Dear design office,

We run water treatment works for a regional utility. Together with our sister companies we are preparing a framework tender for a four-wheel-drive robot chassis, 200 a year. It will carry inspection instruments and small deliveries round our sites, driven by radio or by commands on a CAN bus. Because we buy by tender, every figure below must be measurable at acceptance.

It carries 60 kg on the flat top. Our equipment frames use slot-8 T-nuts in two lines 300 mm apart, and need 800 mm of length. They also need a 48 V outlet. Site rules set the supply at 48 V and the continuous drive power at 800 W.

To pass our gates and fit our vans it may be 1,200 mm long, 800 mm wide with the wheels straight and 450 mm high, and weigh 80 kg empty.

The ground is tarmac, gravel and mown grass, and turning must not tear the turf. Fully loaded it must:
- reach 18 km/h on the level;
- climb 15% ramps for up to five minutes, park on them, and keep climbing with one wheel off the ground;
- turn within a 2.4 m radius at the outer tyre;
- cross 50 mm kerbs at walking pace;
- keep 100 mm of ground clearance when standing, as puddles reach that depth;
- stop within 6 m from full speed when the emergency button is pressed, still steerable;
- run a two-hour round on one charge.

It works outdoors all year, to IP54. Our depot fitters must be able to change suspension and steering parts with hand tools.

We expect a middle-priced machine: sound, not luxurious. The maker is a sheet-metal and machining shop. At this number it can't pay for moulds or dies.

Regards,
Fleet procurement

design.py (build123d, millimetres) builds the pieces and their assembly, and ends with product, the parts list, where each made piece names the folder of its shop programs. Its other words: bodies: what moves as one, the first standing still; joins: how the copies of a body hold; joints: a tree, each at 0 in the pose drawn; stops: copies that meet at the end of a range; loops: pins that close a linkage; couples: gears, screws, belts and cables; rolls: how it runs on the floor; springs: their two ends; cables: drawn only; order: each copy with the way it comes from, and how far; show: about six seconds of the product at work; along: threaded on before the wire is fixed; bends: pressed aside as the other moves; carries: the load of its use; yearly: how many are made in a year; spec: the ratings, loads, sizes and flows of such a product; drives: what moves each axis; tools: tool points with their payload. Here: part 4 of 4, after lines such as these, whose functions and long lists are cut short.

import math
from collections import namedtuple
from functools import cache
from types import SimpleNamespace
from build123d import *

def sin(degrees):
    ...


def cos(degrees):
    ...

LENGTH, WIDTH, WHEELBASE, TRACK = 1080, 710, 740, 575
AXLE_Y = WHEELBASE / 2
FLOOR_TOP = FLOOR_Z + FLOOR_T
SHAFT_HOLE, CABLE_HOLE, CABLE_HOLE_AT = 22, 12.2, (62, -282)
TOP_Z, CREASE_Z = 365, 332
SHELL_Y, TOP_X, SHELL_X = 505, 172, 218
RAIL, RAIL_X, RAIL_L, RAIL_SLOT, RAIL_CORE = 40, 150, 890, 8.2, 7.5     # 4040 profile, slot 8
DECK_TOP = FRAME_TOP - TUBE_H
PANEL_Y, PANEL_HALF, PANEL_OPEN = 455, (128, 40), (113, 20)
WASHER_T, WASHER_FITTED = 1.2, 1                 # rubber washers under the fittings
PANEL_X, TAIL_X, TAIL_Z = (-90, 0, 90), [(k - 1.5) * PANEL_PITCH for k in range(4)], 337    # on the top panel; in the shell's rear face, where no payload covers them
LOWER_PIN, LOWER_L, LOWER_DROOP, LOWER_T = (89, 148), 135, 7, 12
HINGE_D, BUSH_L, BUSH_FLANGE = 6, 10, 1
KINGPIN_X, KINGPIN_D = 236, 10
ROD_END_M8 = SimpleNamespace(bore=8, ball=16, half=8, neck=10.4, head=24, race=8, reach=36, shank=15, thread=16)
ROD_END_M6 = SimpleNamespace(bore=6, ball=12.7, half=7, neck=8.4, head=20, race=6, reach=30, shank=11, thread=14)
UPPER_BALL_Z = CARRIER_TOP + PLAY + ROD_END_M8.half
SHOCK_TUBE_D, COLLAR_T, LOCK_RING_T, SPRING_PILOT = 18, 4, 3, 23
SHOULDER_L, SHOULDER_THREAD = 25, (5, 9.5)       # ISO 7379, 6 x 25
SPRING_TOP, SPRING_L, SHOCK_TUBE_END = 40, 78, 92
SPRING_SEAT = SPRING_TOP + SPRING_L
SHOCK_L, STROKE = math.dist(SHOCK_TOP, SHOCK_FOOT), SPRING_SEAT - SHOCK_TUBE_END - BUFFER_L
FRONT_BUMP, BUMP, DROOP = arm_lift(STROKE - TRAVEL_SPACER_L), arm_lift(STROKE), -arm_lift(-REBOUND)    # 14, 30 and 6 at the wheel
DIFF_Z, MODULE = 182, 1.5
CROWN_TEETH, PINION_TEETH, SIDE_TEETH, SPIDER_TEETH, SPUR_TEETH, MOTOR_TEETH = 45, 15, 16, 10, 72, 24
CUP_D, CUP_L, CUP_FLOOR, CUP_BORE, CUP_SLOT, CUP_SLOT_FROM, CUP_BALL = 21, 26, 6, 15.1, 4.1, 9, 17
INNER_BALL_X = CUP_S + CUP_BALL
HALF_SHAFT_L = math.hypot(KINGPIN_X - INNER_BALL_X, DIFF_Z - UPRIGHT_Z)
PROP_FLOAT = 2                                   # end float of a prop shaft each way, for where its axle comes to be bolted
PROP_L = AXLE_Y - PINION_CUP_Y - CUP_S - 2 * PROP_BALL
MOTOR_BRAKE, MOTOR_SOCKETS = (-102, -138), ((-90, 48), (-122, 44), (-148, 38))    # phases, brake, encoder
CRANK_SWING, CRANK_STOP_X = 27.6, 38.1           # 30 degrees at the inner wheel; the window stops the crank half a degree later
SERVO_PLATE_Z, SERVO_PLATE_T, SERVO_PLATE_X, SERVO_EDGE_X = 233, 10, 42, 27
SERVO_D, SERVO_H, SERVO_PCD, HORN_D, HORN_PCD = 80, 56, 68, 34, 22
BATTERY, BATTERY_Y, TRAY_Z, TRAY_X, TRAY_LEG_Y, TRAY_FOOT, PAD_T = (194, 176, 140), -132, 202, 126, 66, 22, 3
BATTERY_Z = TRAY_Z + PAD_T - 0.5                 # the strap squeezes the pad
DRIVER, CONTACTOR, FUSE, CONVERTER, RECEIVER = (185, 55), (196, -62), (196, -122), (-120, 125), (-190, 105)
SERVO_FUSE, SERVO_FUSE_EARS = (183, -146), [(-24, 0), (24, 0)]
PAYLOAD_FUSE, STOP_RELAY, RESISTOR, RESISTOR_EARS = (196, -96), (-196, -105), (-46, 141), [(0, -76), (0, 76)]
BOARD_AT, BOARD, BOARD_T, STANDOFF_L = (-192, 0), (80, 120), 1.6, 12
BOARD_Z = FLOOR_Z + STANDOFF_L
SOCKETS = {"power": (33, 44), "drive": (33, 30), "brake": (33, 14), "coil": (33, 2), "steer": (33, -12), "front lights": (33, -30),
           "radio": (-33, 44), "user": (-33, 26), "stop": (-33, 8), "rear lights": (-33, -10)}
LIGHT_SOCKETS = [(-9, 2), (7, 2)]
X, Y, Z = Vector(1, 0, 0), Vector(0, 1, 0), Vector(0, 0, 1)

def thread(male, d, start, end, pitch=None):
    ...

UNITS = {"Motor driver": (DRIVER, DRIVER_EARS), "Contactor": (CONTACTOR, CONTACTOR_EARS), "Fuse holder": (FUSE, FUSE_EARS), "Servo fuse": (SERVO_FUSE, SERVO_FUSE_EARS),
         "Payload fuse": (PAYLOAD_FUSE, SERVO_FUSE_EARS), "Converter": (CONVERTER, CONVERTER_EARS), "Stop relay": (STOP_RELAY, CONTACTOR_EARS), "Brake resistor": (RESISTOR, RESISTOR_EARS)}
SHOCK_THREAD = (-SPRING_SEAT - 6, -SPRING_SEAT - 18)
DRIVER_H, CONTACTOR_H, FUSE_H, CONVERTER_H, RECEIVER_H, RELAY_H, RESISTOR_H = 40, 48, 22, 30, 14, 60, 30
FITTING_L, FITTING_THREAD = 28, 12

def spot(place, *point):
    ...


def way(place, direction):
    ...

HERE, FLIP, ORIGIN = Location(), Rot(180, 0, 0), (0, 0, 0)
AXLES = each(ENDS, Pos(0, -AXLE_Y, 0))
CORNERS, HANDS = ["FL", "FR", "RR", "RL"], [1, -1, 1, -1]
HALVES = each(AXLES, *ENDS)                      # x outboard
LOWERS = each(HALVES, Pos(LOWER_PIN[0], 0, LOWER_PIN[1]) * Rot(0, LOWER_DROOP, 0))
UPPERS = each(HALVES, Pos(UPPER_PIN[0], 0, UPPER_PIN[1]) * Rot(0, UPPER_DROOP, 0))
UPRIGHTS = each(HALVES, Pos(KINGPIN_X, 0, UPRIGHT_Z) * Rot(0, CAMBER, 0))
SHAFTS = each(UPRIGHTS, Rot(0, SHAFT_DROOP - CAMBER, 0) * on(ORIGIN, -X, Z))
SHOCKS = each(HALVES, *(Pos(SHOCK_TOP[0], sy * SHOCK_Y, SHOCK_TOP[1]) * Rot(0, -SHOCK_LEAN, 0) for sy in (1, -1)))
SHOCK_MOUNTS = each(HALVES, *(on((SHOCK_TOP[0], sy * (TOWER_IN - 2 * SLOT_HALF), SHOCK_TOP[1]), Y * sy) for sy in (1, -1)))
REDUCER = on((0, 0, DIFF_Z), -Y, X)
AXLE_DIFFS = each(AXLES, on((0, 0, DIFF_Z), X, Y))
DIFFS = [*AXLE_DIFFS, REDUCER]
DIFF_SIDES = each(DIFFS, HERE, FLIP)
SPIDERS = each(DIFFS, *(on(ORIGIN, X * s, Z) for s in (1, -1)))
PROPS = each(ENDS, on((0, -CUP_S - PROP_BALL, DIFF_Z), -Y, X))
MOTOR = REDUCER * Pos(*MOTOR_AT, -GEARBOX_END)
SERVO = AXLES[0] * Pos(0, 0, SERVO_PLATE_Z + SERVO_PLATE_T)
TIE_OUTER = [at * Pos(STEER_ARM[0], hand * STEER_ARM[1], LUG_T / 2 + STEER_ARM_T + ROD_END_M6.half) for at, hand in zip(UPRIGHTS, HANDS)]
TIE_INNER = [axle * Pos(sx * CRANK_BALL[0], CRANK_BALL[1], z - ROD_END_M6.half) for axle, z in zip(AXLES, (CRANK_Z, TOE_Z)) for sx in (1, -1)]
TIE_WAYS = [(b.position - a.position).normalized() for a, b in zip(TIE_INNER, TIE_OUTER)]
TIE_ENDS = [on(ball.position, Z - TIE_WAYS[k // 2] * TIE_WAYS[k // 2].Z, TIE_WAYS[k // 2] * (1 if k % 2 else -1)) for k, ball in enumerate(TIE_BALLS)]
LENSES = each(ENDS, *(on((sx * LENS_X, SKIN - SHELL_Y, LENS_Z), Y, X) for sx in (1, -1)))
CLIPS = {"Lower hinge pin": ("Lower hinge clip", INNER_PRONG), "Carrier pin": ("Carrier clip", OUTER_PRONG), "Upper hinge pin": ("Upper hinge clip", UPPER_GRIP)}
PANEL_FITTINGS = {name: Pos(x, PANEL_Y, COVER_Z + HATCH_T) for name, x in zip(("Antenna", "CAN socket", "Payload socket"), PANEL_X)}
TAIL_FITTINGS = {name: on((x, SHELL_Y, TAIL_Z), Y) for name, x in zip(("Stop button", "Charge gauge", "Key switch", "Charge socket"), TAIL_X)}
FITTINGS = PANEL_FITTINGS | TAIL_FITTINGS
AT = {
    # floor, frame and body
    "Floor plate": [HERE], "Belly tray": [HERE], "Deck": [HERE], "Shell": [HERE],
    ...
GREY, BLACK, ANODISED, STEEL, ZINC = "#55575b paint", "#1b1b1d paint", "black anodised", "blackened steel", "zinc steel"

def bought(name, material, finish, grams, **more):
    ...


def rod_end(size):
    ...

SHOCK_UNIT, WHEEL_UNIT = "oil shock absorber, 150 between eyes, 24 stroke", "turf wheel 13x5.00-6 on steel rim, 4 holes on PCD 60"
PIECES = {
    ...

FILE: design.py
    "Differential shim": bought("shim washer 28x32x0.5", "steel", "steel", 0.7), "Pinion shim": bought("shim washer 15x19x0.5", "steel", "steel", 0.4),
    **{name: bought("shaft seal 21x28x4", "rubber NBR", "black rubber", 3) for name in ("Lip seal", "Pinion seal")},
    "Tie rod end": rod_end(ROD_END_M6), "Tie rod ball": bought(rod_end(ROD_END_M6)["bought"], "steel", "chrome", 6),
    "Upper rod end": rod_end(ROD_END_M8), "Upper ball": bought(rod_end(ROD_END_M8)["bought"], "steel", STEEL, 13),
    **{name: bought(f"flanged plain bush {d}x{d + 2}x{BUSH_L}", "acetal (POM)", "dark grey plastic", 0.5) for name, d in (("Lower arm bush", HINGE_D), ("Upper arm bush", HINGE_D), ("Kingpin bush", KINGPIN_D))},
    "Shock body": bought(SHOCK_UNIT, "aluminium", ANODISED, 52, threads=[thread(True, SHOCK_TUBE_D, (0, 0, -29), (0, 0, -SHOCK_TUBE_END), 1)]),
    "Shock collar": bought("spring preload collar M18x1", "aluminium", ANODISED, 7, threads=[thread(False, SHOCK_TUBE_D, (0, 0, -3), (0, 0, COLLAR_T), 1)]),
    "Shock lock ring": bought("lock ring M18x1", "aluminium", ANODISED, 4, threads=[thread(False, SHOCK_TUBE_D, ORIGIN, (0, 0, LOCK_RING_T), 1)]),
    "Shock screw": bought("shoulder screw ISO 7379 6x25, M5", "steel", STEEL, 9, threads=[thread(True, SHOULDER_THREAD[0], ORIGIN, (0, 0, -SHOULDER_THREAD[1]))]),
    "Shock rod": bought(SHOCK_UNIT, "steel", STEEL, 18, threads=[thread(True, 6, *((0, 0, z) for z in SHOCK_THREAD))]),
    "Shock foot": bought("shock eye M6 with spring seat", "aluminium", ANODISED, 19, threads=[thread(False, 6, *((0, 0, z) for z in SHOCK_THREAD))]),
    "Shock buffer": bought("shock absorber buffer 6x14", "rubber NBR", "black rubber", 1), "Travel spacer": bought("spacer 6.2x14x11", "aluminium", ANODISED, 3.7),
    "Inner boot": bought("drive cup boot 23.5", "rubber CR", "black rubber", 3), "Prop boot": bought("drive cup boot 21", "rubber CR", "black rubber", 3),
    "Outer boot": bought("joint boot 31 x 10 with running lip", "rubber CR", "black rubber", 4),
    "Circlip": bought("circlip DIN 472 42x1.75", "spring steel", STEEL, 5.4, flexible=True),
    "Rim": bought(WHEEL_UNIT, "steel", "#101012 paint", 950), "Tyre": bought(WHEEL_UNIT, "rubber NR", "black rubber", 1550),
}


def named(piece, share=0, shares=1):
    """The copies of a piece, or one of so many equal shares of them (a corner's, an axle's)."""
    count = len(AT[piece]) // shares
    return [f"{piece}-{share * count + k + 1}" for k in range(count)]


def some(pieces, share=0, shares=1):
    return [name for piece in pieces.split(", ") for name in named(piece, share, shares)]


def one(piece, k=0):
    return f"{piece}-{k + 1}"


def place_of(name):
    piece, _, number = name.rpartition("-")
    return AT[piece][int(number) - 1]


def case_parts(k):
    return some("Differential case, Differential lid, Differential screw, Spider pin, Spider pin screw, Spider washer, Cup bush, Thrust washer, Differential bearing inner", k, 3)


def hinge(name, parent, place, axis, at=ORIGIN, **more):
    return {"name": name, "type": "hinge", "on": parent, "moves": name, "at": list(spot(place, *at)), "axis": list(way(place, axis)), **more}


def loop(first, second, place, axis, at=ORIGIN, **more):
    return {"between": [first, second], "at": list(spot(place, *at)), "axis": list(way(place, axis)), **more}


def fits(inner, outer, kind="press"):
    """Joins each inner copy to its share of the outer ones."""
    return [[name, outer[k * len(outer) // len(inner)], kind] for k, name in enumerate(inner)]


SPUR_RATIO, AXLE_RATIO = SPUR_TEETH / MOTOR_TEETH, CROWN_TEETH / PINION_TEETH
BODIES = {
    "frame": [], "motor": some("Motor rotor, Motor pinion, Pinion set screw"),
    "centre differential": case_parts(2) + named("Spur wheel"),
    **{f"{end} differential": case_parts(k) + named("Crown wheel", k, 2) for k, end in enumerate(("front", "rear"))},
    "steering": some("Servo horn, Steering crank, Crank screw") + some("Inner ball screw, Inner ball nut", 0, 2) + [one("Tie rod ball", 0), one("Tie rod ball", 2)],
}
JOINTS = [hinge("motor", "frame", MOTOR, -Z), hinge("centre differential", "frame", REDUCER, -Z),
          hinge("front differential", "frame", AXLE_DIFFS[0], Z), hinge("rear differential", "frame", AXLE_DIFFS[1], -Z),
          hinge("steering", "frame", SERVO, Z, range=[-CRANK_SWING, CRANK_SWING])]
LOOPS, STOPS, SPRINGS = [], [], []
COUPLES = [{"follows": "centre differential", "drive": "motor", "ratio": -1 / SPUR_RATIO, "between": ["Spur wheel-1", "Motor pinion-1"]}]
OUTPUTS = [f"output {name}" for name in (*CORNERS, "front", "rear")]
CASES = [name for k in range(3) for name in some("Differential case, Differential lid", k, 3)]
for n, output in enumerate(OUTPUTS):    # a differential's outputs turn with its case until their cones slip; the spiders then turn them opposite ways
    place = ("front", "rear", "centre")[n // 2]
    spider, gear = f"{place} spider {n % 2 + 1}", one("Spider gear", n)
    BODIES[output] = some("Side gear, Side gear screw, Friction cone, Drive cup, Disc spring", n, 6) + (some("Cup sleeve, Inner boot", n, 4) if n < 4 else [one("Prop boot", n - 4)])
    BODIES[spider] = [gear]
    JOINTS += [hinge(output, f"{place} differential", DIFF_SIDES[n], Z, **({} if n % 2 else {"holds_by": [one("Friction cone", n), CASES[n]]})), hinge(spider, f"{place} differential", SPIDERS[n], Z)]
    COUPLES.append({"follows": spider, "drive": OUTPUTS[n - n % 2], "ratio": -SIDE_TEETH / SPIDER_TEETH, "between": [gear, one("Side gear", n - n % 2)]})
    if n % 2:
        COUPLES.append({"follows": output, "drive": spider, "ratio": -SPIDER_TEETH / SIDE_TEETH, "between": [one("Side gear", n), gear]})
for k, end in enumerate(("front", "rear")):    # each prop shaft floats between the floors of its two cups
    prop, pinion = f"{end} prop shaft", f"{end} pinion"
    BODIES[prop] = some("Prop shaft, Prop shaft pin", k, 2)
    BODIES[pinion] = some("Bevel pinion, Bevel pinion screw, Pinion cup, Pinion shim, Pinion bearing inner", k, 2) + [one("Prop boot", 2 + k)]
    JOINTS += [{**hinge(prop, f"output {end}", PROPS[k], Z), "type": "slide", "range": [-PROP_FLOAT, PROP_FLOAT]}, hinge(pinion, "frame", REDUCER, -Z)]
    LOOPS.append(loop(pinion, prop, PROPS[k], X, (CUP_D / 2 - 1.5, 0, PROP_L), type="slot", along=list(way(PROPS[k], Z))))
    COUPLES.append({"follows": f"{end} differential", "drive": pinion, "ratio": 1 / AXLE_RATIO, "between": [one("Crown wheel", k), one("Bevel pinion", k)]})
    STOPS += [{"joint": prop, "at": at, "between": [one("Prop shaft", k), floor]} for at, floor in ((-PROP_FLOAT, one("Drive cup", 4 + k)), (PROP_FLOAT, one("Pinion cup", k)))]
BUMPS = dict(zip(CORNERS, (FRONT_BUMP, FRONT_BUMP, BUMP, BUMP)))
for k, c in enumerate(CORNERS):
    mine, outboard = (lambda pieces: some(pieces, k, 4)), 1 if UPRIGHTS[k].position.X > 0 else -1
    BODIES |= {
        f"lower arm {c}": mine("Lower arm, Lower arm bush, Shock screw"),
        f"upper arm {c}": mine("Upper arm, Upper arm bush, Camber rod, Camber nut, Upper rod end"),
        f"carrier {c}": mine("Hub carrier, Kingpin bush, Carrier pin, Carrier clip"),
        f"knuckle {c}": mine("Knuckle, Kingpin, Lower kingpin, Kingpin lock screw, Kingpin nut, Upper ball, Outer boot, Hub bearing outer, Circlip")
        + mine("Steering arm, Steering arm screw, Steering arm dowel, Outer ball screw, Outer ball nut") + [one("Tie rod ball", 2 * k + 1)],
        f"wheel {c}": mine("Stub axle, Joint pin, Hub bearing inner, Bearing spacer, Wheel hub, Hub washer, Hub nut, Rim, Tyre, Wheel bolt"),
        f"barrel {c}": mine("Joint barrel"), f"half shaft {c}": mine("Half shaft"), f"drive pin {c}": mine("Drive pin"),
        f"tie rod {c}": mine("Tie rod, Tie rod end, Tie rod nut"),
    }
    JOINTS += [
        hinge(f"lower arm {c}", "frame", LOWERS[k], -Y, range=[-DROOP, BUMPS[c]], holds_by="load"), hinge(f"upper arm {c}", "frame", UPPERS[k], -Y),
        hinge(f"carrier {c}", f"lower arm {c}", LOWERS[k], -Y, (LOWER_L, 0, 0)), hinge(f"knuckle {c}", f"carrier {c}", UPRIGHTS[k], Z),
        hinge(f"wheel {c}", f"knuckle {c}", UPRIGHTS[k], X * outboard),
        {**hinge(f"drive pin {c}", OUTPUTS[k], HALVES[k], X, (INNER_BALL_X, 0, DIFF_Z)), "type": "turn-slide", "about": [0, 0, 1]},
        hinge(f"half shaft {c}", f"drive pin {c}", SHAFTS[k], Y, (0, 0, HALF_SHAFT_L)), hinge(f"barrel {c}", f"half shaft {c}", UPRIGHTS[k], Y),
        {**hinge(f"tie rod {c}", "steering" if k < 2 else "frame", TIE_INNER[k], Z), "type": "ball", "axis": list(TIE_WAYS[k])},
    ]
    LOOPS += [
        loop(f"upper arm {c}", f"knuckle {c}", UPRIGHTS[k], Z, (0, 0, UPPER_BALL_Z), type="ball"), loop(f"tie rod {c}", f"knuckle {c}", TIE_OUTER[k], Z, type="ball"),
        *(loop(f"barrel {c}", f"wheel {c}", UPRIGHTS[k], Z, (0, 0, z)) for z in (-3, 3)),    # the joint pin bears on both sides of the barrel
    ]
    STOPS += [{"joint": f"lower arm {c}", "at": at, "between": [one(piece, 2 * k), one("Shock body", 2 * k)]} for at, piece in ((-DROOP, "Shock rod"), (BUMPS[c], "Shock buffer"))]
    for n in (2 * k, 2 * k + 1):
        body, rod, at = f"shock {c}{n % 2 + 1}", f"shock rod {c}{n % 2 + 1}", SHOCKS[n]
        BODIES |= {body: [one(piece, n) for piece in ("Shock body", "Shock collar", "Shock lock ring")], rod: some("Shock rod, Shock foot, Shock buffer", n, 8) + [one("Travel spacer", n)] * (k < 2)}
        JOINTS += [hinge(body, "frame", at, Y), {**hinge(rod, body, at, Z), "type": "slide"}]
        LOOPS.append(loop(rod, f"lower arm {c}", at, Y, (0, 0, -SHOCK_L)))
        SPRINGS.append({"copy": one("Spring", n), "from": [body, list(spot(at, 0, 0, -SPRING_TOP))], "to": [rod, list(spot(at, 0, 0, -SPRING_SEAT))]})

# Clinch nuts and standoffs are pressed until the sheet flows into their undercuts, which aren't drawn
JOINS = [
    *([a, b, "weld"] for a in named("Cross tube") for b in named("Side tube")),    # MIG, in a jig
    *fits(named("Rivet nut"), named("Side tube"), "crimp"), *fits(named("Standoff"), named("Floor plate")), *fits(named("Wall nut"), named("End wall")),
    *fits(named("Nose top nut"), named("Nose panel")), *fits(named("Nose foot nut"), named("Nose panel")), *fits(named("Hatch nut"), named("Shell")), *fits(named("Strap nut"), named("Battery tray")),
    *fits(named("Shaft grommet"), named("End wall"), "snap"),
    *fits(named("Tower nut"), [one(tower, k) for k in (0, 1) for tower in ("Inner tower", "Outer tower")]),
    *([wall, plate, "glue"] for wall in named("End wall") for plate in ("Floor plate-1", "Deck-1")), ["Belly tray-1", "Floor plate-1", "glue"],    # seam sealant; the screws hold them
    *fits(named("Eaves seal"), named("Deck"), "glue"), *fits(named("Sill seal"), named("Floor plate"), "glue"),
    *fits(named("Light lens"), named("Shell"), "glue"), ["Receiver-1", "Floor plate-1", "glue"], ["Battery pad-1", "Battery tray-1", "glue"],    # foam tape
    *fits(named("Reducer dowel"), named("Motor plate")), *fits(named("Prop shaft pin"), named("Prop shaft")),
    *fits(named("Lip seal"), ["Axle housing-1", "Housing cover-1", "Axle housing-2", "Housing cover-2", "Reducer case-1", "Motor plate-1"]),
    *fits(named("Differential bearing inner"), CASES), *fits(named("Cup bush"), CASES), *fits(named("Friction cone"), named("Side gear")), *fits(named("Cup sleeve"), named("Drive cup")[:4]),
    *fits(named("Pinion seal"), named("Pinion cartridge")), *fits(named("Pinion bearing inner"), named("Bevel pinion")),
    *fits(named("Tower dowel"), named("Axle housing")), *fits(named("Steering arm dowel"), named("Knuckle")), *fits(named("Shock buffer"), named("Shock rod")),
    *(join for pin, (clip, _) in CLIPS.items() for join in fits(named(clip), named(pin), "snap")),
    *fits(named("Lower arm bush"), named("Lower arm")), *fits(named("Upper arm bush"), named("Upper arm")), *fits(named("Kingpin bush"), named("Hub carrier")),
    *fits(named("Joint pin"), named("Stub axle")),
    *fits(named("Hub bearing inner"), named("Stub axle")), *fits(named("Circlip"), named("Knuckle"), "snap"),
    *fits(named("Inner boot"), named("Cup sleeve")), *fits(named("Prop boot"), named("Drive cup")[4:] + named("Pinion cup")), *fits(named("Outer boot"), named("Knuckle")),
]


def put(names, side=Z, travel=60, **more):
    """Steps that bring copies in from `side`, a direction in each copy's own frame."""
    steps = {}
    for name in [names] if isinstance(names, str) else names:
        steps.setdefault(tuple(round(v, 5) for v in way(place_of(name), side)), []).append(name)
    return [{"put": batch, "from": list(direction), "travel": travel, **more} for direction, batch in steps.items()]


def group(name, steps, direction, travel):
    return [{"group": name, "steps": steps}, {"put": [f"@{name}"], "from": list(direction), "travel": travel}]


def first(name):
    return [{"put": [name]}]


def rings(bearing, n):
    return [one(f"{bearing} inner", n), one(f"{bearing} outer", n)]


def diff_steps(k, wheel):
    def side(n):
        outer, inner = (one("Disc spring", 2 * n + i) for i in (1, 0))
        return (put(one("Cup bush", n)) + put(rings("Differential bearing", n)) + put(one("Thrust washer", n)) + put(inner, -Z) + put(outer) + put(one("Drive cup", n))
                + group(f"side gear {n + 1}", first(one("Side gear", n)) + put(one("Friction cone", n)), way(DIFF_SIDES[n], -Z), 60) + put(one("Side gear screw", n)))
    lid = first(one("Differential lid", k)) + put(wheel) + side(2 * k + 1)
    return (first(one("Differential case", k)) + side(2 * k) + put(named("Spider washer", k, 3), -X) + put(named("Spider gear", k, 3), -X.rotate(Axis.Z, -180 / SPIDER_TEETH))
            + put(one("Spider pin", k), travel=80) + put(one("Spider pin screw", k)) + group(f"lid {k + 1}", lid, way(DIFFS[k], -Z), 90) + put(named("Differential screw", k, 3)))


def group_via(name, steps, *moves):
    return [{"group": name, "steps": steps}, {"put": [f"@{name}"], "path": [list(move) for move in moves]}]


def corner_steps(k):
    mine, out = (lambda pieces: some(pieces, k, 4)), way(HALVES[k], X)
    pin = lambda name, travel: put(mine(name), -Z * HANDS[k], travel) + put(mine(CLIPS[name][0]), -X, 12)
    upper = (first(one("Upper arm", k)) + put(mine("Upper arm bush")) + put(mine("Camber rod"), travel=70) + put(one("Camber nut", 2 * k)) + put(one("Camber nut", 2 * k + 1), -Z))
    upper += [{"put": mine("Upper rod end, Upper ball"), "from": list(way(UPPERS[k], X)), "travel": 60}]
    shocks = []
    for n, sy in ((2 * k, 1), (2 * k + 1, -1)):
        shock = [{"put": [one("Shock body", n), one("Shock rod", n)]}] + put(one("Shock lock ring", n), -Z, 120) + put(one("Shock collar", n), -Z, 120) + put(one("Shock buffer", n), -Z)
        shock += (put(one("Travel spacer", n), -Z) if k < 2 else []) + put(one("Spring", n), -Z, 110) + put(one("Shock foot", n), -Z) + put(one("Shock sleeve", n), -Z, 30)
        shocks += group_via(f"shock {n + 1}", shock, out * 22, way(HALVES[k], Y * sy * 70)) + [{"put": [one("Shock bolt", n)], "path": [list(way(SHOCK_MOUNTS[n], Z * -41)), list(out * 60)]}]
    spindle, up, inboard = way(UPRIGHTS[k], X), way(UPRIGHTS[k], Z), way(SHAFTS[k], Z)
    shaft = (first(one("Half shaft", k)) + put(mine("Joint barrel")) + put(mine("Stub axle")) + put(mine("Joint pin"))
             + put(rings("Hub bearing", 2 * k), travel=100) + put(mine("Bearing spacer"), travel=90) + put(rings("Hub bearing", 2 * k + 1)))
    knuckle = (first(one("Knuckle", k)) + put(mine("Steering arm dowel")) + group_via(f"half shaft {k + 1}", shaft, spindle * 50, up * -4, inboard * -240)
               + put(mine("Circlip")) + [{"put": mine("Outer boot"), "from": list(inboard), "travel": 210}] + put(mine("Wheel hub")) + put(mine("Hub washer")) + put(mine("Hub nut")))
    upright_steps = first(one("Hub carrier", k))
    for name in mine("Kingpin bush"):
        upright_steps += [{"put": [name], "path": [list(way(place_of(name), Z * 12)), list(spindle * 40)]}]
    upright_steps += (group_via(f"knuckle {k + 1}", knuckle, spindle * 20, inboard * -230) + put(mine("Kingpin, Lower kingpin")) + put(mine("Kingpin lock screw")) + put(mine("Drive pin")))
    lower = first(one("Lower arm", k))
    for n, name in enumerate(mine("Lower arm bush")):
        lower += [{"put": [name], "path": [list(way(place_of(name), Z * 12)), list(way(LOWERS[k], Z * 30))]}]
    tie = first(one("Tie rod", k)) + put(mine("Tie rod nut"), -Z)
    tie += [{"put": [one("Tie rod end", n), one("Tie rod ball", n)], "from": list(way(TIE_ENDS[n], X)), "travel": 60} for n in (2 * k, 2 * k + 1)]
    return (put(mine("Cup sleeve")) + put(mine("Inner boot")) + group(f"upright {k + 1}", upright_steps, out, 230)
            + group_via(f"upper arm {k + 1}", upper, up * 30, out * 130) + pin("Upper hinge pin", 130) + put(mine("Kingpin nut")) + shocks
            + [{"put": mine("Steering arm"), "from": list(up), "travel": 60}] + put(mine("Steering arm screw"))
            + [{"put": mine("Hinge spacer"), "from": list(-Z), "travel": 60}]
            + group(f"lower arm {k + 1}", lower, -Z, 60) + pin("Lower hinge pin", 160) + pin("Carrier pin", 130) + put(mine("Shock screw"), travel=90)
            + group(f"tie rod {k + 1}", tie, way(AXLES[k // 2], Y), 60) + put(mine("Outer ball screw, Inner ball screw"), travel=130) + put(mine("Inner ball nut, Outer ball nut"), travel=40))


def axle_steps(k):
    mine = lambda pieces: some(pieces, k, 2)
    # The pinion stands head down on the anvil while each bearing is pressed on by its inner ring; the cartridge slides on between the two
    pinion = (first(one("Bevel pinion", k)) + put(one("Pinion shim", k)) + put(rings("Pinion bearing", 2 * k)) + put(one("Pinion cartridge", k)) + put(rings("Pinion bearing", 2 * k + 1))
              + put(one("Pinion seal", k)) + put(one("Pinion cup", k)) + put(one("Bevel pinion screw", k)) + put(one("Prop boot", 2 + k)))
    steps = (first(one("Axle housing", k)) + put(mine("Tower dowel"), travel=20) + group(f"pinion {k + 1}", pinion, way(AXLES[k], Y), 60) + put(one("Differential shim", 2 * k), -Z, 80)
             + group(f"differential {k + 1}", diff_steps(k, one("Crown wheel", k)), way(AXLES[k], -X), 120) + put(one("Differential shim", 2 * k + 1))
             + put(mine("Housing cover"), -Z) + put(mine("Cover screw")) + put(named("Lip seal", k, 3)))
    if k == 1:
        steps += put("Toe plate-1") + put(named("Toe plate screw"))
    tower = lambda name, n, side, travel: group(f"tower {n + 1}", first(one(name, k)) + put(named("Tower nut", n, 4), travel=15), way(AXLES[k], side), travel)
    steps += tower("Outer tower", 2 * k + 1, -Y, 60) + put(mine("Tower screw")[:4])
    if k == 0:
        servo = first("Servo plate-1") + put(some("Servo case, Servo horn")) + put(named("Servo screw")) + put("Steering crank-1", -Z) + put(named("Crank screw"))
        steps += group("steering servo", servo, Y, 130) + put(named("Servo plate screw")[:2])
    steps += tower("Inner tower", 2 * k, Y, 110) + put(mine("Tower screw")[4:]) + (put(named("Servo plate screw")[2:]) if k == 0 else [])
    return steps + corner_steps(2 * k) + corner_steps(2 * k + 1)


MOTOR_STEPS = [{"put": some("Motor stator, Motor rotor")}] + put("Motor pinion-1") + put("Pinion set screw-1")
REDUCER_STEPS = (first("Motor plate-1") + put(named("Reducer dowel")) + put("Differential shim-6", -Z) + group("centre differential", diff_steps(2, "Spur wheel-1"), -Y, 90)
                 + put("Differential shim-5") + put("Reducer case-1", travel=110) + put(named("Reducer screw"), travel=90) + put(named("Lip seal", 2, 3)) + put(named("Prop boot", 0, 2))
                 + group("motor", MOTOR_STEPS, Y, 80) + put(named("Motor screw"), travel=200))
ORDER = first("Floor plate-1") + put(named("Standoff"), -Z) + group("reducer", REDUCER_STEPS, Z, 60) + put(named("Reducer foot screw")) + put("Belly tray-1", -Z) + put(named("Belly screw"))
for k in (0, 1):
    wall = first(one("End wall", k)) + put(named("Wall nut", k, 2), travel=15) + put(one("Shaft grommet", k), travel=30)
    prop = first(one("Prop shaft", k)) + put(named("Prop shaft pin", k, 2), travel=30)
    nose = first(one("Nose panel", k)) + put(some("Nose top nut, Nose foot nut", k, 2), travel=15)
    ORDER += (group(f"end wall {k + 1}", wall, Z, 150) + put(named("Wall screw", k, 2)) + group(f"prop shaft {k + 1}", prop, way(AXLES[k], -Y), 460)
              + group(f"axle {k + 1}", axle_steps(k), way(AXLES[k], -Y), 220) + group(f"nose {k + 1}", nose, way(AXLES[k], -Y), 80) + put(one("Bumper", k), -Z, 120) + put(named("Floor bolt", k, 2)))
ORDER += put([one(name) for name in (*UNITS, "Receiver", "Controller board")], travel=200) + put(some("Unit screw, Board screw"), travel=200)
ORDER += group("battery tray", first("Battery tray-1") + put(named("Strap nut"), travel=15) + put("Battery pad-1"), Z, 200) + put(named("Tray washer"), travel=200) + put(named("Tray screw"), travel=200)
ORDER += group("deck", first("Deck-1") + put(named("Cable gland")) + put(named("Gland nut")), Z, 60) + put(named("Deck screw"))
ORDER += group("frame", first("Cross tube-1") + put("Side tube-1", -Y) + put("Cross tube-2") + put("Side tube-2", Y) + put(named("Rivet nut")), Z, 60) + put(named("Frame screw"), travel=80)
SHELL_STEPS = first("Shell-1") + put(named("Hatch nut")) + put(named("Fitting washer")[3:]) + put([one(name) for name in TAIL_FITTINGS]) + put(named("Fitting nut")[3:])
for k in range(4):
    light = first(one("Light lens", k)) + put(one("Light board", k), -Z) + put(named("Light screw", k, 4))
    SHELL_STEPS += [{"group": f"light {k + 1}", "steps": light}, {"put": [f"@light {k + 1}"], "path": [list(way(LENSES[k], Z * 1.5)), [0, 0, -70]]}]
ORDER += group("shell", SHELL_STEPS, Z, 80) + put(named("Payload rail")) + put(named("Rail screw"), travel=80)
ORDER += put("Battery-1", travel=220) + put("Battery strap-1", travel=220) + put(named("Strap screw"), travel=220)
ORDER += put(some("Lid gasket, Panel gasket")) + put(named("Hatch spacer")) + put("Service lid-1")
ORDER += group("control panel", first("Control panel-1") + put(named("Fitting washer")[:3]) + put([one(name) for name in PANEL_FITTINGS]) + put(named("Fitting nut")[:3]), Z, 80) + put(named("Hatch screw"))
ORDER += put(some("Eaves seal, Sill seal"), X, 80) + put(named("Side cover"), X, 140) + put(named("Side cover screw"), travel=100)
for k in range(4):
    ORDER += put(some("Rim, Tyre", k, 4), travel=120) + put(named("Wheel bolt", k, 4), travel=80)


def cable(d, colour, *corners):
    """Straight runs between the corners, joined by bends of 3.5 diameters."""
    points = [Vector(c) for c in corners]
    ways = [(b - a).normalized() for a, b in zip(points, points[1:])]
    through = [(points[0], ways[0])]
    for point, before, after in zip(points[1:], ways, ways[1:]):
        half = before.get_angle(after) / 2
        leg = 3.5 * d * sin(half) / cos(half)
        through += [(point - before * leg, before), (point + after * leg, after)]
    return {"d": d, "finish": f"{colour} rubber", "through": [["frame", list(p), list(w)] for p, w in (*through, (points[-1], ways[-1]))]}


def bridge(d, colour, start, end, z):
    """From one upward terminal to another, crossing at height z."""
    return cable(d, colour, start, (*start[:2], z), (*end[:2], z), end)


def terminal(unit, height, x, y):
    return unit[0] + x, unit[1] + y, FLOOR_TOP + height + 8


def socket(name):
    return BOARD_AT[0] + SOCKETS[name][0], BOARD_AT[1] + SOCKETS[name][1], BOARD_Z + BOARD_T


def from_panel(d, colour, name, end, z, aside=0):
    """From a fitting forward under the shell, down through the deck's opening, and across at height z to an upward terminal."""
    lead, turn_y = to_loom(name, aside), max(end[1], 30)
    return cable(d, colour, *lead, (lead[0][0], turn_y, LOOM_Z), (lead[0][0], turn_y, z), (*end[:2], z), end)


def to_loom(name, aside=0):
    """From a fitting to where the loom passes over the rear cross tube."""
    x = FITTINGS[name].position.X + aside
    return [(x, FITTING_Y, LOOM_Z)] if name in PANEL_FITTINGS else [(x, TAIL_Y, TAIL_Z), (x, TAIL_Y - 20, TAIL_Z), (x, TAIL_Y - 55, LOOM_Z)]


def to_servo(sx, colour, end):
    x, y, lane, z = sx * CABLE_HOLE_AT[0], CABLE_HOLE_AT[1], sx * 112, SERVO_PLATE_Z + SERVO_PLATE_T + 30
    return cable(4, colour, (sx * 4, SERVO_D / 2 + 5 - AXLE_Y, z), (sx * 4, y, z), (x, y, z), (x, y, LOOM_Z), (lane, y, LOOM_Z), (lane, -20, LOOM_Z), (lane, -20, 240), (*end[:2], 240), end)


def light_socket(k, n):
    return tuple(spot(AT["Light board"][k], *LIGHT_SOCKETS[n], 0))


def light_link(a, b):
    y, z = math.copysign(SHELL_Y - 30, a[1]), DECK_TOP + 4
    return cable(3, "black", a, (a[0], y, a[2]), (a[0], y, z), (b[0], y, z), (b[0], y, b[2]), b)


def light_feed(start, y, end):
    s = math.copysign(1, end[1])
    return cable(3, "black", start, (*start[:2], 272), (-122, y, 272), (-122, y, LOOM_Z), (-122, s * 412, LOOM_Z), (end[0], s * 462, end[2]), end)


LOOM_Z, FITTING_Y, PACK_Y, PACK_Z = 349, PANEL_Y - 9.5, BATTERY_Y + BATTERY[1] / 2 + 10, BATTERY_Z + BATTERY[2] - 50
TAIL_Y = SHELL_Y + WASHER_FITTED - FITTING_L
PHASES, BRAKE, ENCODER = (tuple(spot(MOTOR, 0, height, z)) for z, height in MOTOR_SOCKETS)
MAIN_IN, DRIVER_MINUS, CONVERTER_MINUS = terminal(FUSE, FUSE_H, -16, 0), terminal(DRIVER, DRIVER_H, -17, -55), terminal(CONVERTER, CONVERTER_H, -7, -5)
# Rails: 48 V from the battery, 17 A rated and 50 A peak, through the 40 A fuse and the contactor to the motor driver (6 mm2),
#        and on through a 7.5 A fuse to the steering servo (2 A, 5 A peak, 2 x 1 mm2). Charging: 54.6 V, 10 A from the socket to the battery's fused charge port.
#        48 V from the fuse holder's 5 A tap through the key switch to gauge and converter; 12 V, 5 A from the converter to controller board and stop relay; 5 V and 3.3 V made on the board.
#        48 V from the main fuse through its own 7.5 A fuse and the key switch's second pole to the payload socket (360 W, 2 x 1 mm2); the CAN socket carries no power.
# Drive motor: phases, encoder and thermistor to the motor driver, which takes CAN from the board's drive socket. Holding brake (12 V, 1.1 A): the board's brake socket.
# Brake resistor (25 A peak, 2 x 2.5 mm2): the driver's chopper, which opens at 56 V, when the battery takes no charge.
# Steering servo with its encoder: 48 V from the servo fuse, CAN from the steer socket. Contactor coil (12 V, 0.25 A): the coil socket.
# Stop button: the stop relay. At once it opens the driver's quick-stop input, and the motor brakes while the steering still works (1.6 s from 20 km/h laden, 3 s down 15%);
#        after 3 s it opens the board's stop socket, in series with coil and brake, which drops both drives and sets the brake.
# Receiver: the radio socket. Lights (12 V, 0.25 A): the two light sockets.
# Tilt sensor: soldered to the controller board, which holds the robot to 16 km/h downhill.
CABLES = [
    cable(5, "red", (30, PACK_Y, PACK_Z), (30, -10, PACK_Z), (MAIN_IN[0], -10, PACK_Z), (*MAIN_IN[:2], PACK_Z), MAIN_IN),
    bridge(5, "red", terminal(FUSE, FUSE_H, 16, 0), terminal(CONTACTOR, CONTACTOR_H, 10, 0), 230),
    bridge(5, "red", terminal(CONTACTOR, CONTACTOR_H, -10, 0), terminal(DRIVER, DRIVER_H, 1, -55), 230),
    cable(5, "black", (12, PACK_Y, PACK_Z), (12, DRIVER_MINUS[1], PACK_Z), (*DRIVER_MINUS[:2], PACK_Z), DRIVER_MINUS),
    bridge(8, "orange", terminal(DRIVER, DRIVER_H, 30, -55), PHASES, 282),
    bridge(5, "grey", terminal(DRIVER, DRIVER_H, 15, 55), ENCODER, 264),
    bridge(6, "white", terminal(DRIVER, DRIVER_H, 32, 55), terminal(RESISTOR, RESISTOR_H, 0, 55), 296),
    bridge(4, "grey", socket("drive"), terminal(DRIVER, DRIVER_H, -15, 55), 253),
    bridge(4, "black", socket("brake"), BRAKE, 276),
    bridge(3, "black", socket("coil"), terminal(CONTACTOR, CONTACTOR_H, 0, 13), 268),
    bridge(4, "red", terminal(DRIVER, DRIVER_H, -33, -55), terminal(SERVO_FUSE, FUSE_H, 9, 0), 218),
    to_servo(1, "red", terminal(SERVO_FUSE, FUSE_H, -9, 0)), to_servo(-1, "grey", socket("steer")),
    from_panel(3, "red", "Key switch", terminal(FUSE, FUSE_H, 0, 0), 260), from_panel(3, "red", "Key switch", terminal(CONVERTER, CONVERTER_H, 5, -5), 288, -5),
    bridge(3, "red", terminal(FUSE, FUSE_H, 19, 4), terminal(PAYLOAD_FUSE, FUSE_H, -9, -4), 190), bridge(3, "black", terminal(DRIVER, DRIVER_H, -22, -60), terminal(PAYLOAD_FUSE, FUSE_H, -9, 4), 210),
    from_panel(4, "red", "Key switch", terminal(PAYLOAD_FUSE, FUSE_H, 9, 0), 302, 5),
    cable(3, "red", (TAIL_X[2], TAIL_Y, TAIL_Z - 7), (TAIL_X[2], PANEL_Y, TAIL_Z - 7), (PANEL_X[2], PANEL_Y, TAIL_Z - 7), spot(AT["Payload socket"][0], 0, 0, -FITTING_L)),
    cable(3, "black", (-5, PACK_Y, PACK_Z), (-5, 60, PACK_Z), (-5, 60, 260), (*CONVERTER_MINUS[:2], 260), CONVERTER_MINUS),
    from_panel(3, "black", "Charge gauge", terminal(CONVERTER, CONVERTER_H, 17, 4), 268),
    bridge(5, "red", terminal(CONVERTER, CONVERTER_H, -19, 0), socket("power"), 225),
    cable(6, "red", *to_loom("Charge socket"), (TAIL_X[3], 100, LOOM_Z), (70, 20, PACK_Z + 35), (70, PACK_Y, PACK_Z + 35)),
    from_panel(4, "yellow", "Stop button", terminal(STOP_RELAY, RELAY_H, 10, -14), 300), from_panel(4, "grey", "CAN socket", socket("user"), 282, -9),
    bridge(4, "yellow", terminal(STOP_RELAY, RELAY_H, 0, 14), socket("stop"), 230), bridge(3, "red", terminal(STOP_RELAY, RELAY_H, -12, 14), terminal(CONVERTER, CONVERTER_H, -12, 5), 236),
    bridge(3, "yellow", terminal(STOP_RELAY, RELAY_H, 12, 14), terminal(DRIVER, DRIVER_H, -32, 55), 259),
    from_panel(2, "black", "Antenna", (RECEIVER[0] + 10, RECEIVER[1], FLOOR_TOP + RECEIVER_H), 292),
    bridge(3, "black", (RECEIVER[0] - 10, RECEIVER[1], FLOOR_TOP + RECEIVER_H), socket("radio"), 190),
    light_feed(socket("front lights"), -30, light_socket(1, 0)), light_link(light_socket(1, 1), light_socket(0, 0)),
    light_feed(socket("rear lights"), 70, light_socket(2, 1)), light_link(light_socket(2, 0), light_socket(3, 1)),
]
MOTOR_TORQUE, MOTOR_RPM, PAYLOAD = 2.55, 3000, 60


def pose(seconds, steering=0, lifted=(), motor=0, **more):
    return {"move": {"motor": motor, "steering": steering, **{f"lower arm {c}": BUMPS[c] * (c in lifted) for c in CORNERS}}, "seconds": seconds, **more}


product = {
    "name": "Four-wheel-drive robot chassis",
    "yearly": 200,
    "pieces": PIECES,
    "bodies": BODIES,
    "joins": JOINS,
    "joints": JOINTS,
    "loops": LOOPS,
    "stops": STOPS,
    "springs": SPRINGS,
    "couples": COUPLES,
    "bends": [[boot, shaft] for boot, shaft in zip(named("Outer boot"), named("Half shaft"))],
    "rolls": {"along": [0, -1, 0], "wheels": [[f"wheel {c}", one("Tyre", k)] for k, c in enumerate(CORNERS)], "driven_by": "wheel RL"},
    "drives": [{"joint": "motor", "by": ["Motor stator-1", "Motor rotor-1"], "rated": MOTOR_TORQUE, "peak": 3 * MOTOR_TORQUE, "speed": 6 * MOTOR_RPM, "brake": True},
               {"joint": "steering", "by": ["Servo case-1", "Servo horn-1"], "rated": 30, "peak": 60, "speed": 60}],
    "tools": [{"on": "Payload rail-1", "at": [0, 0, TOP_Z + RAIL], "payload_kg": PAYLOAD}],
    "carries": [{"on": named("Payload rail"), "newtons": 10 * PAYLOAD}],
    "cables": CABLES,
    "order": ORDER,
    "show": [pose(0.7, lifted=("FL", "RR")), pose(0.7, lifted=("FR", "RL")), pose(0.5), pose(0.6, CRANK_SWING, ("FL", "FR")), pose(1, -CRANK_SWING), pose(0.6),
             pose(2, motor=-6 * 360, steady=True, light=True)],
    "spec": {"size": [WIDTH, LENGTH, TOP_Z + RAIL], "grams": 74000, "volts": 48, "watts": 800, "ip": 54},
}
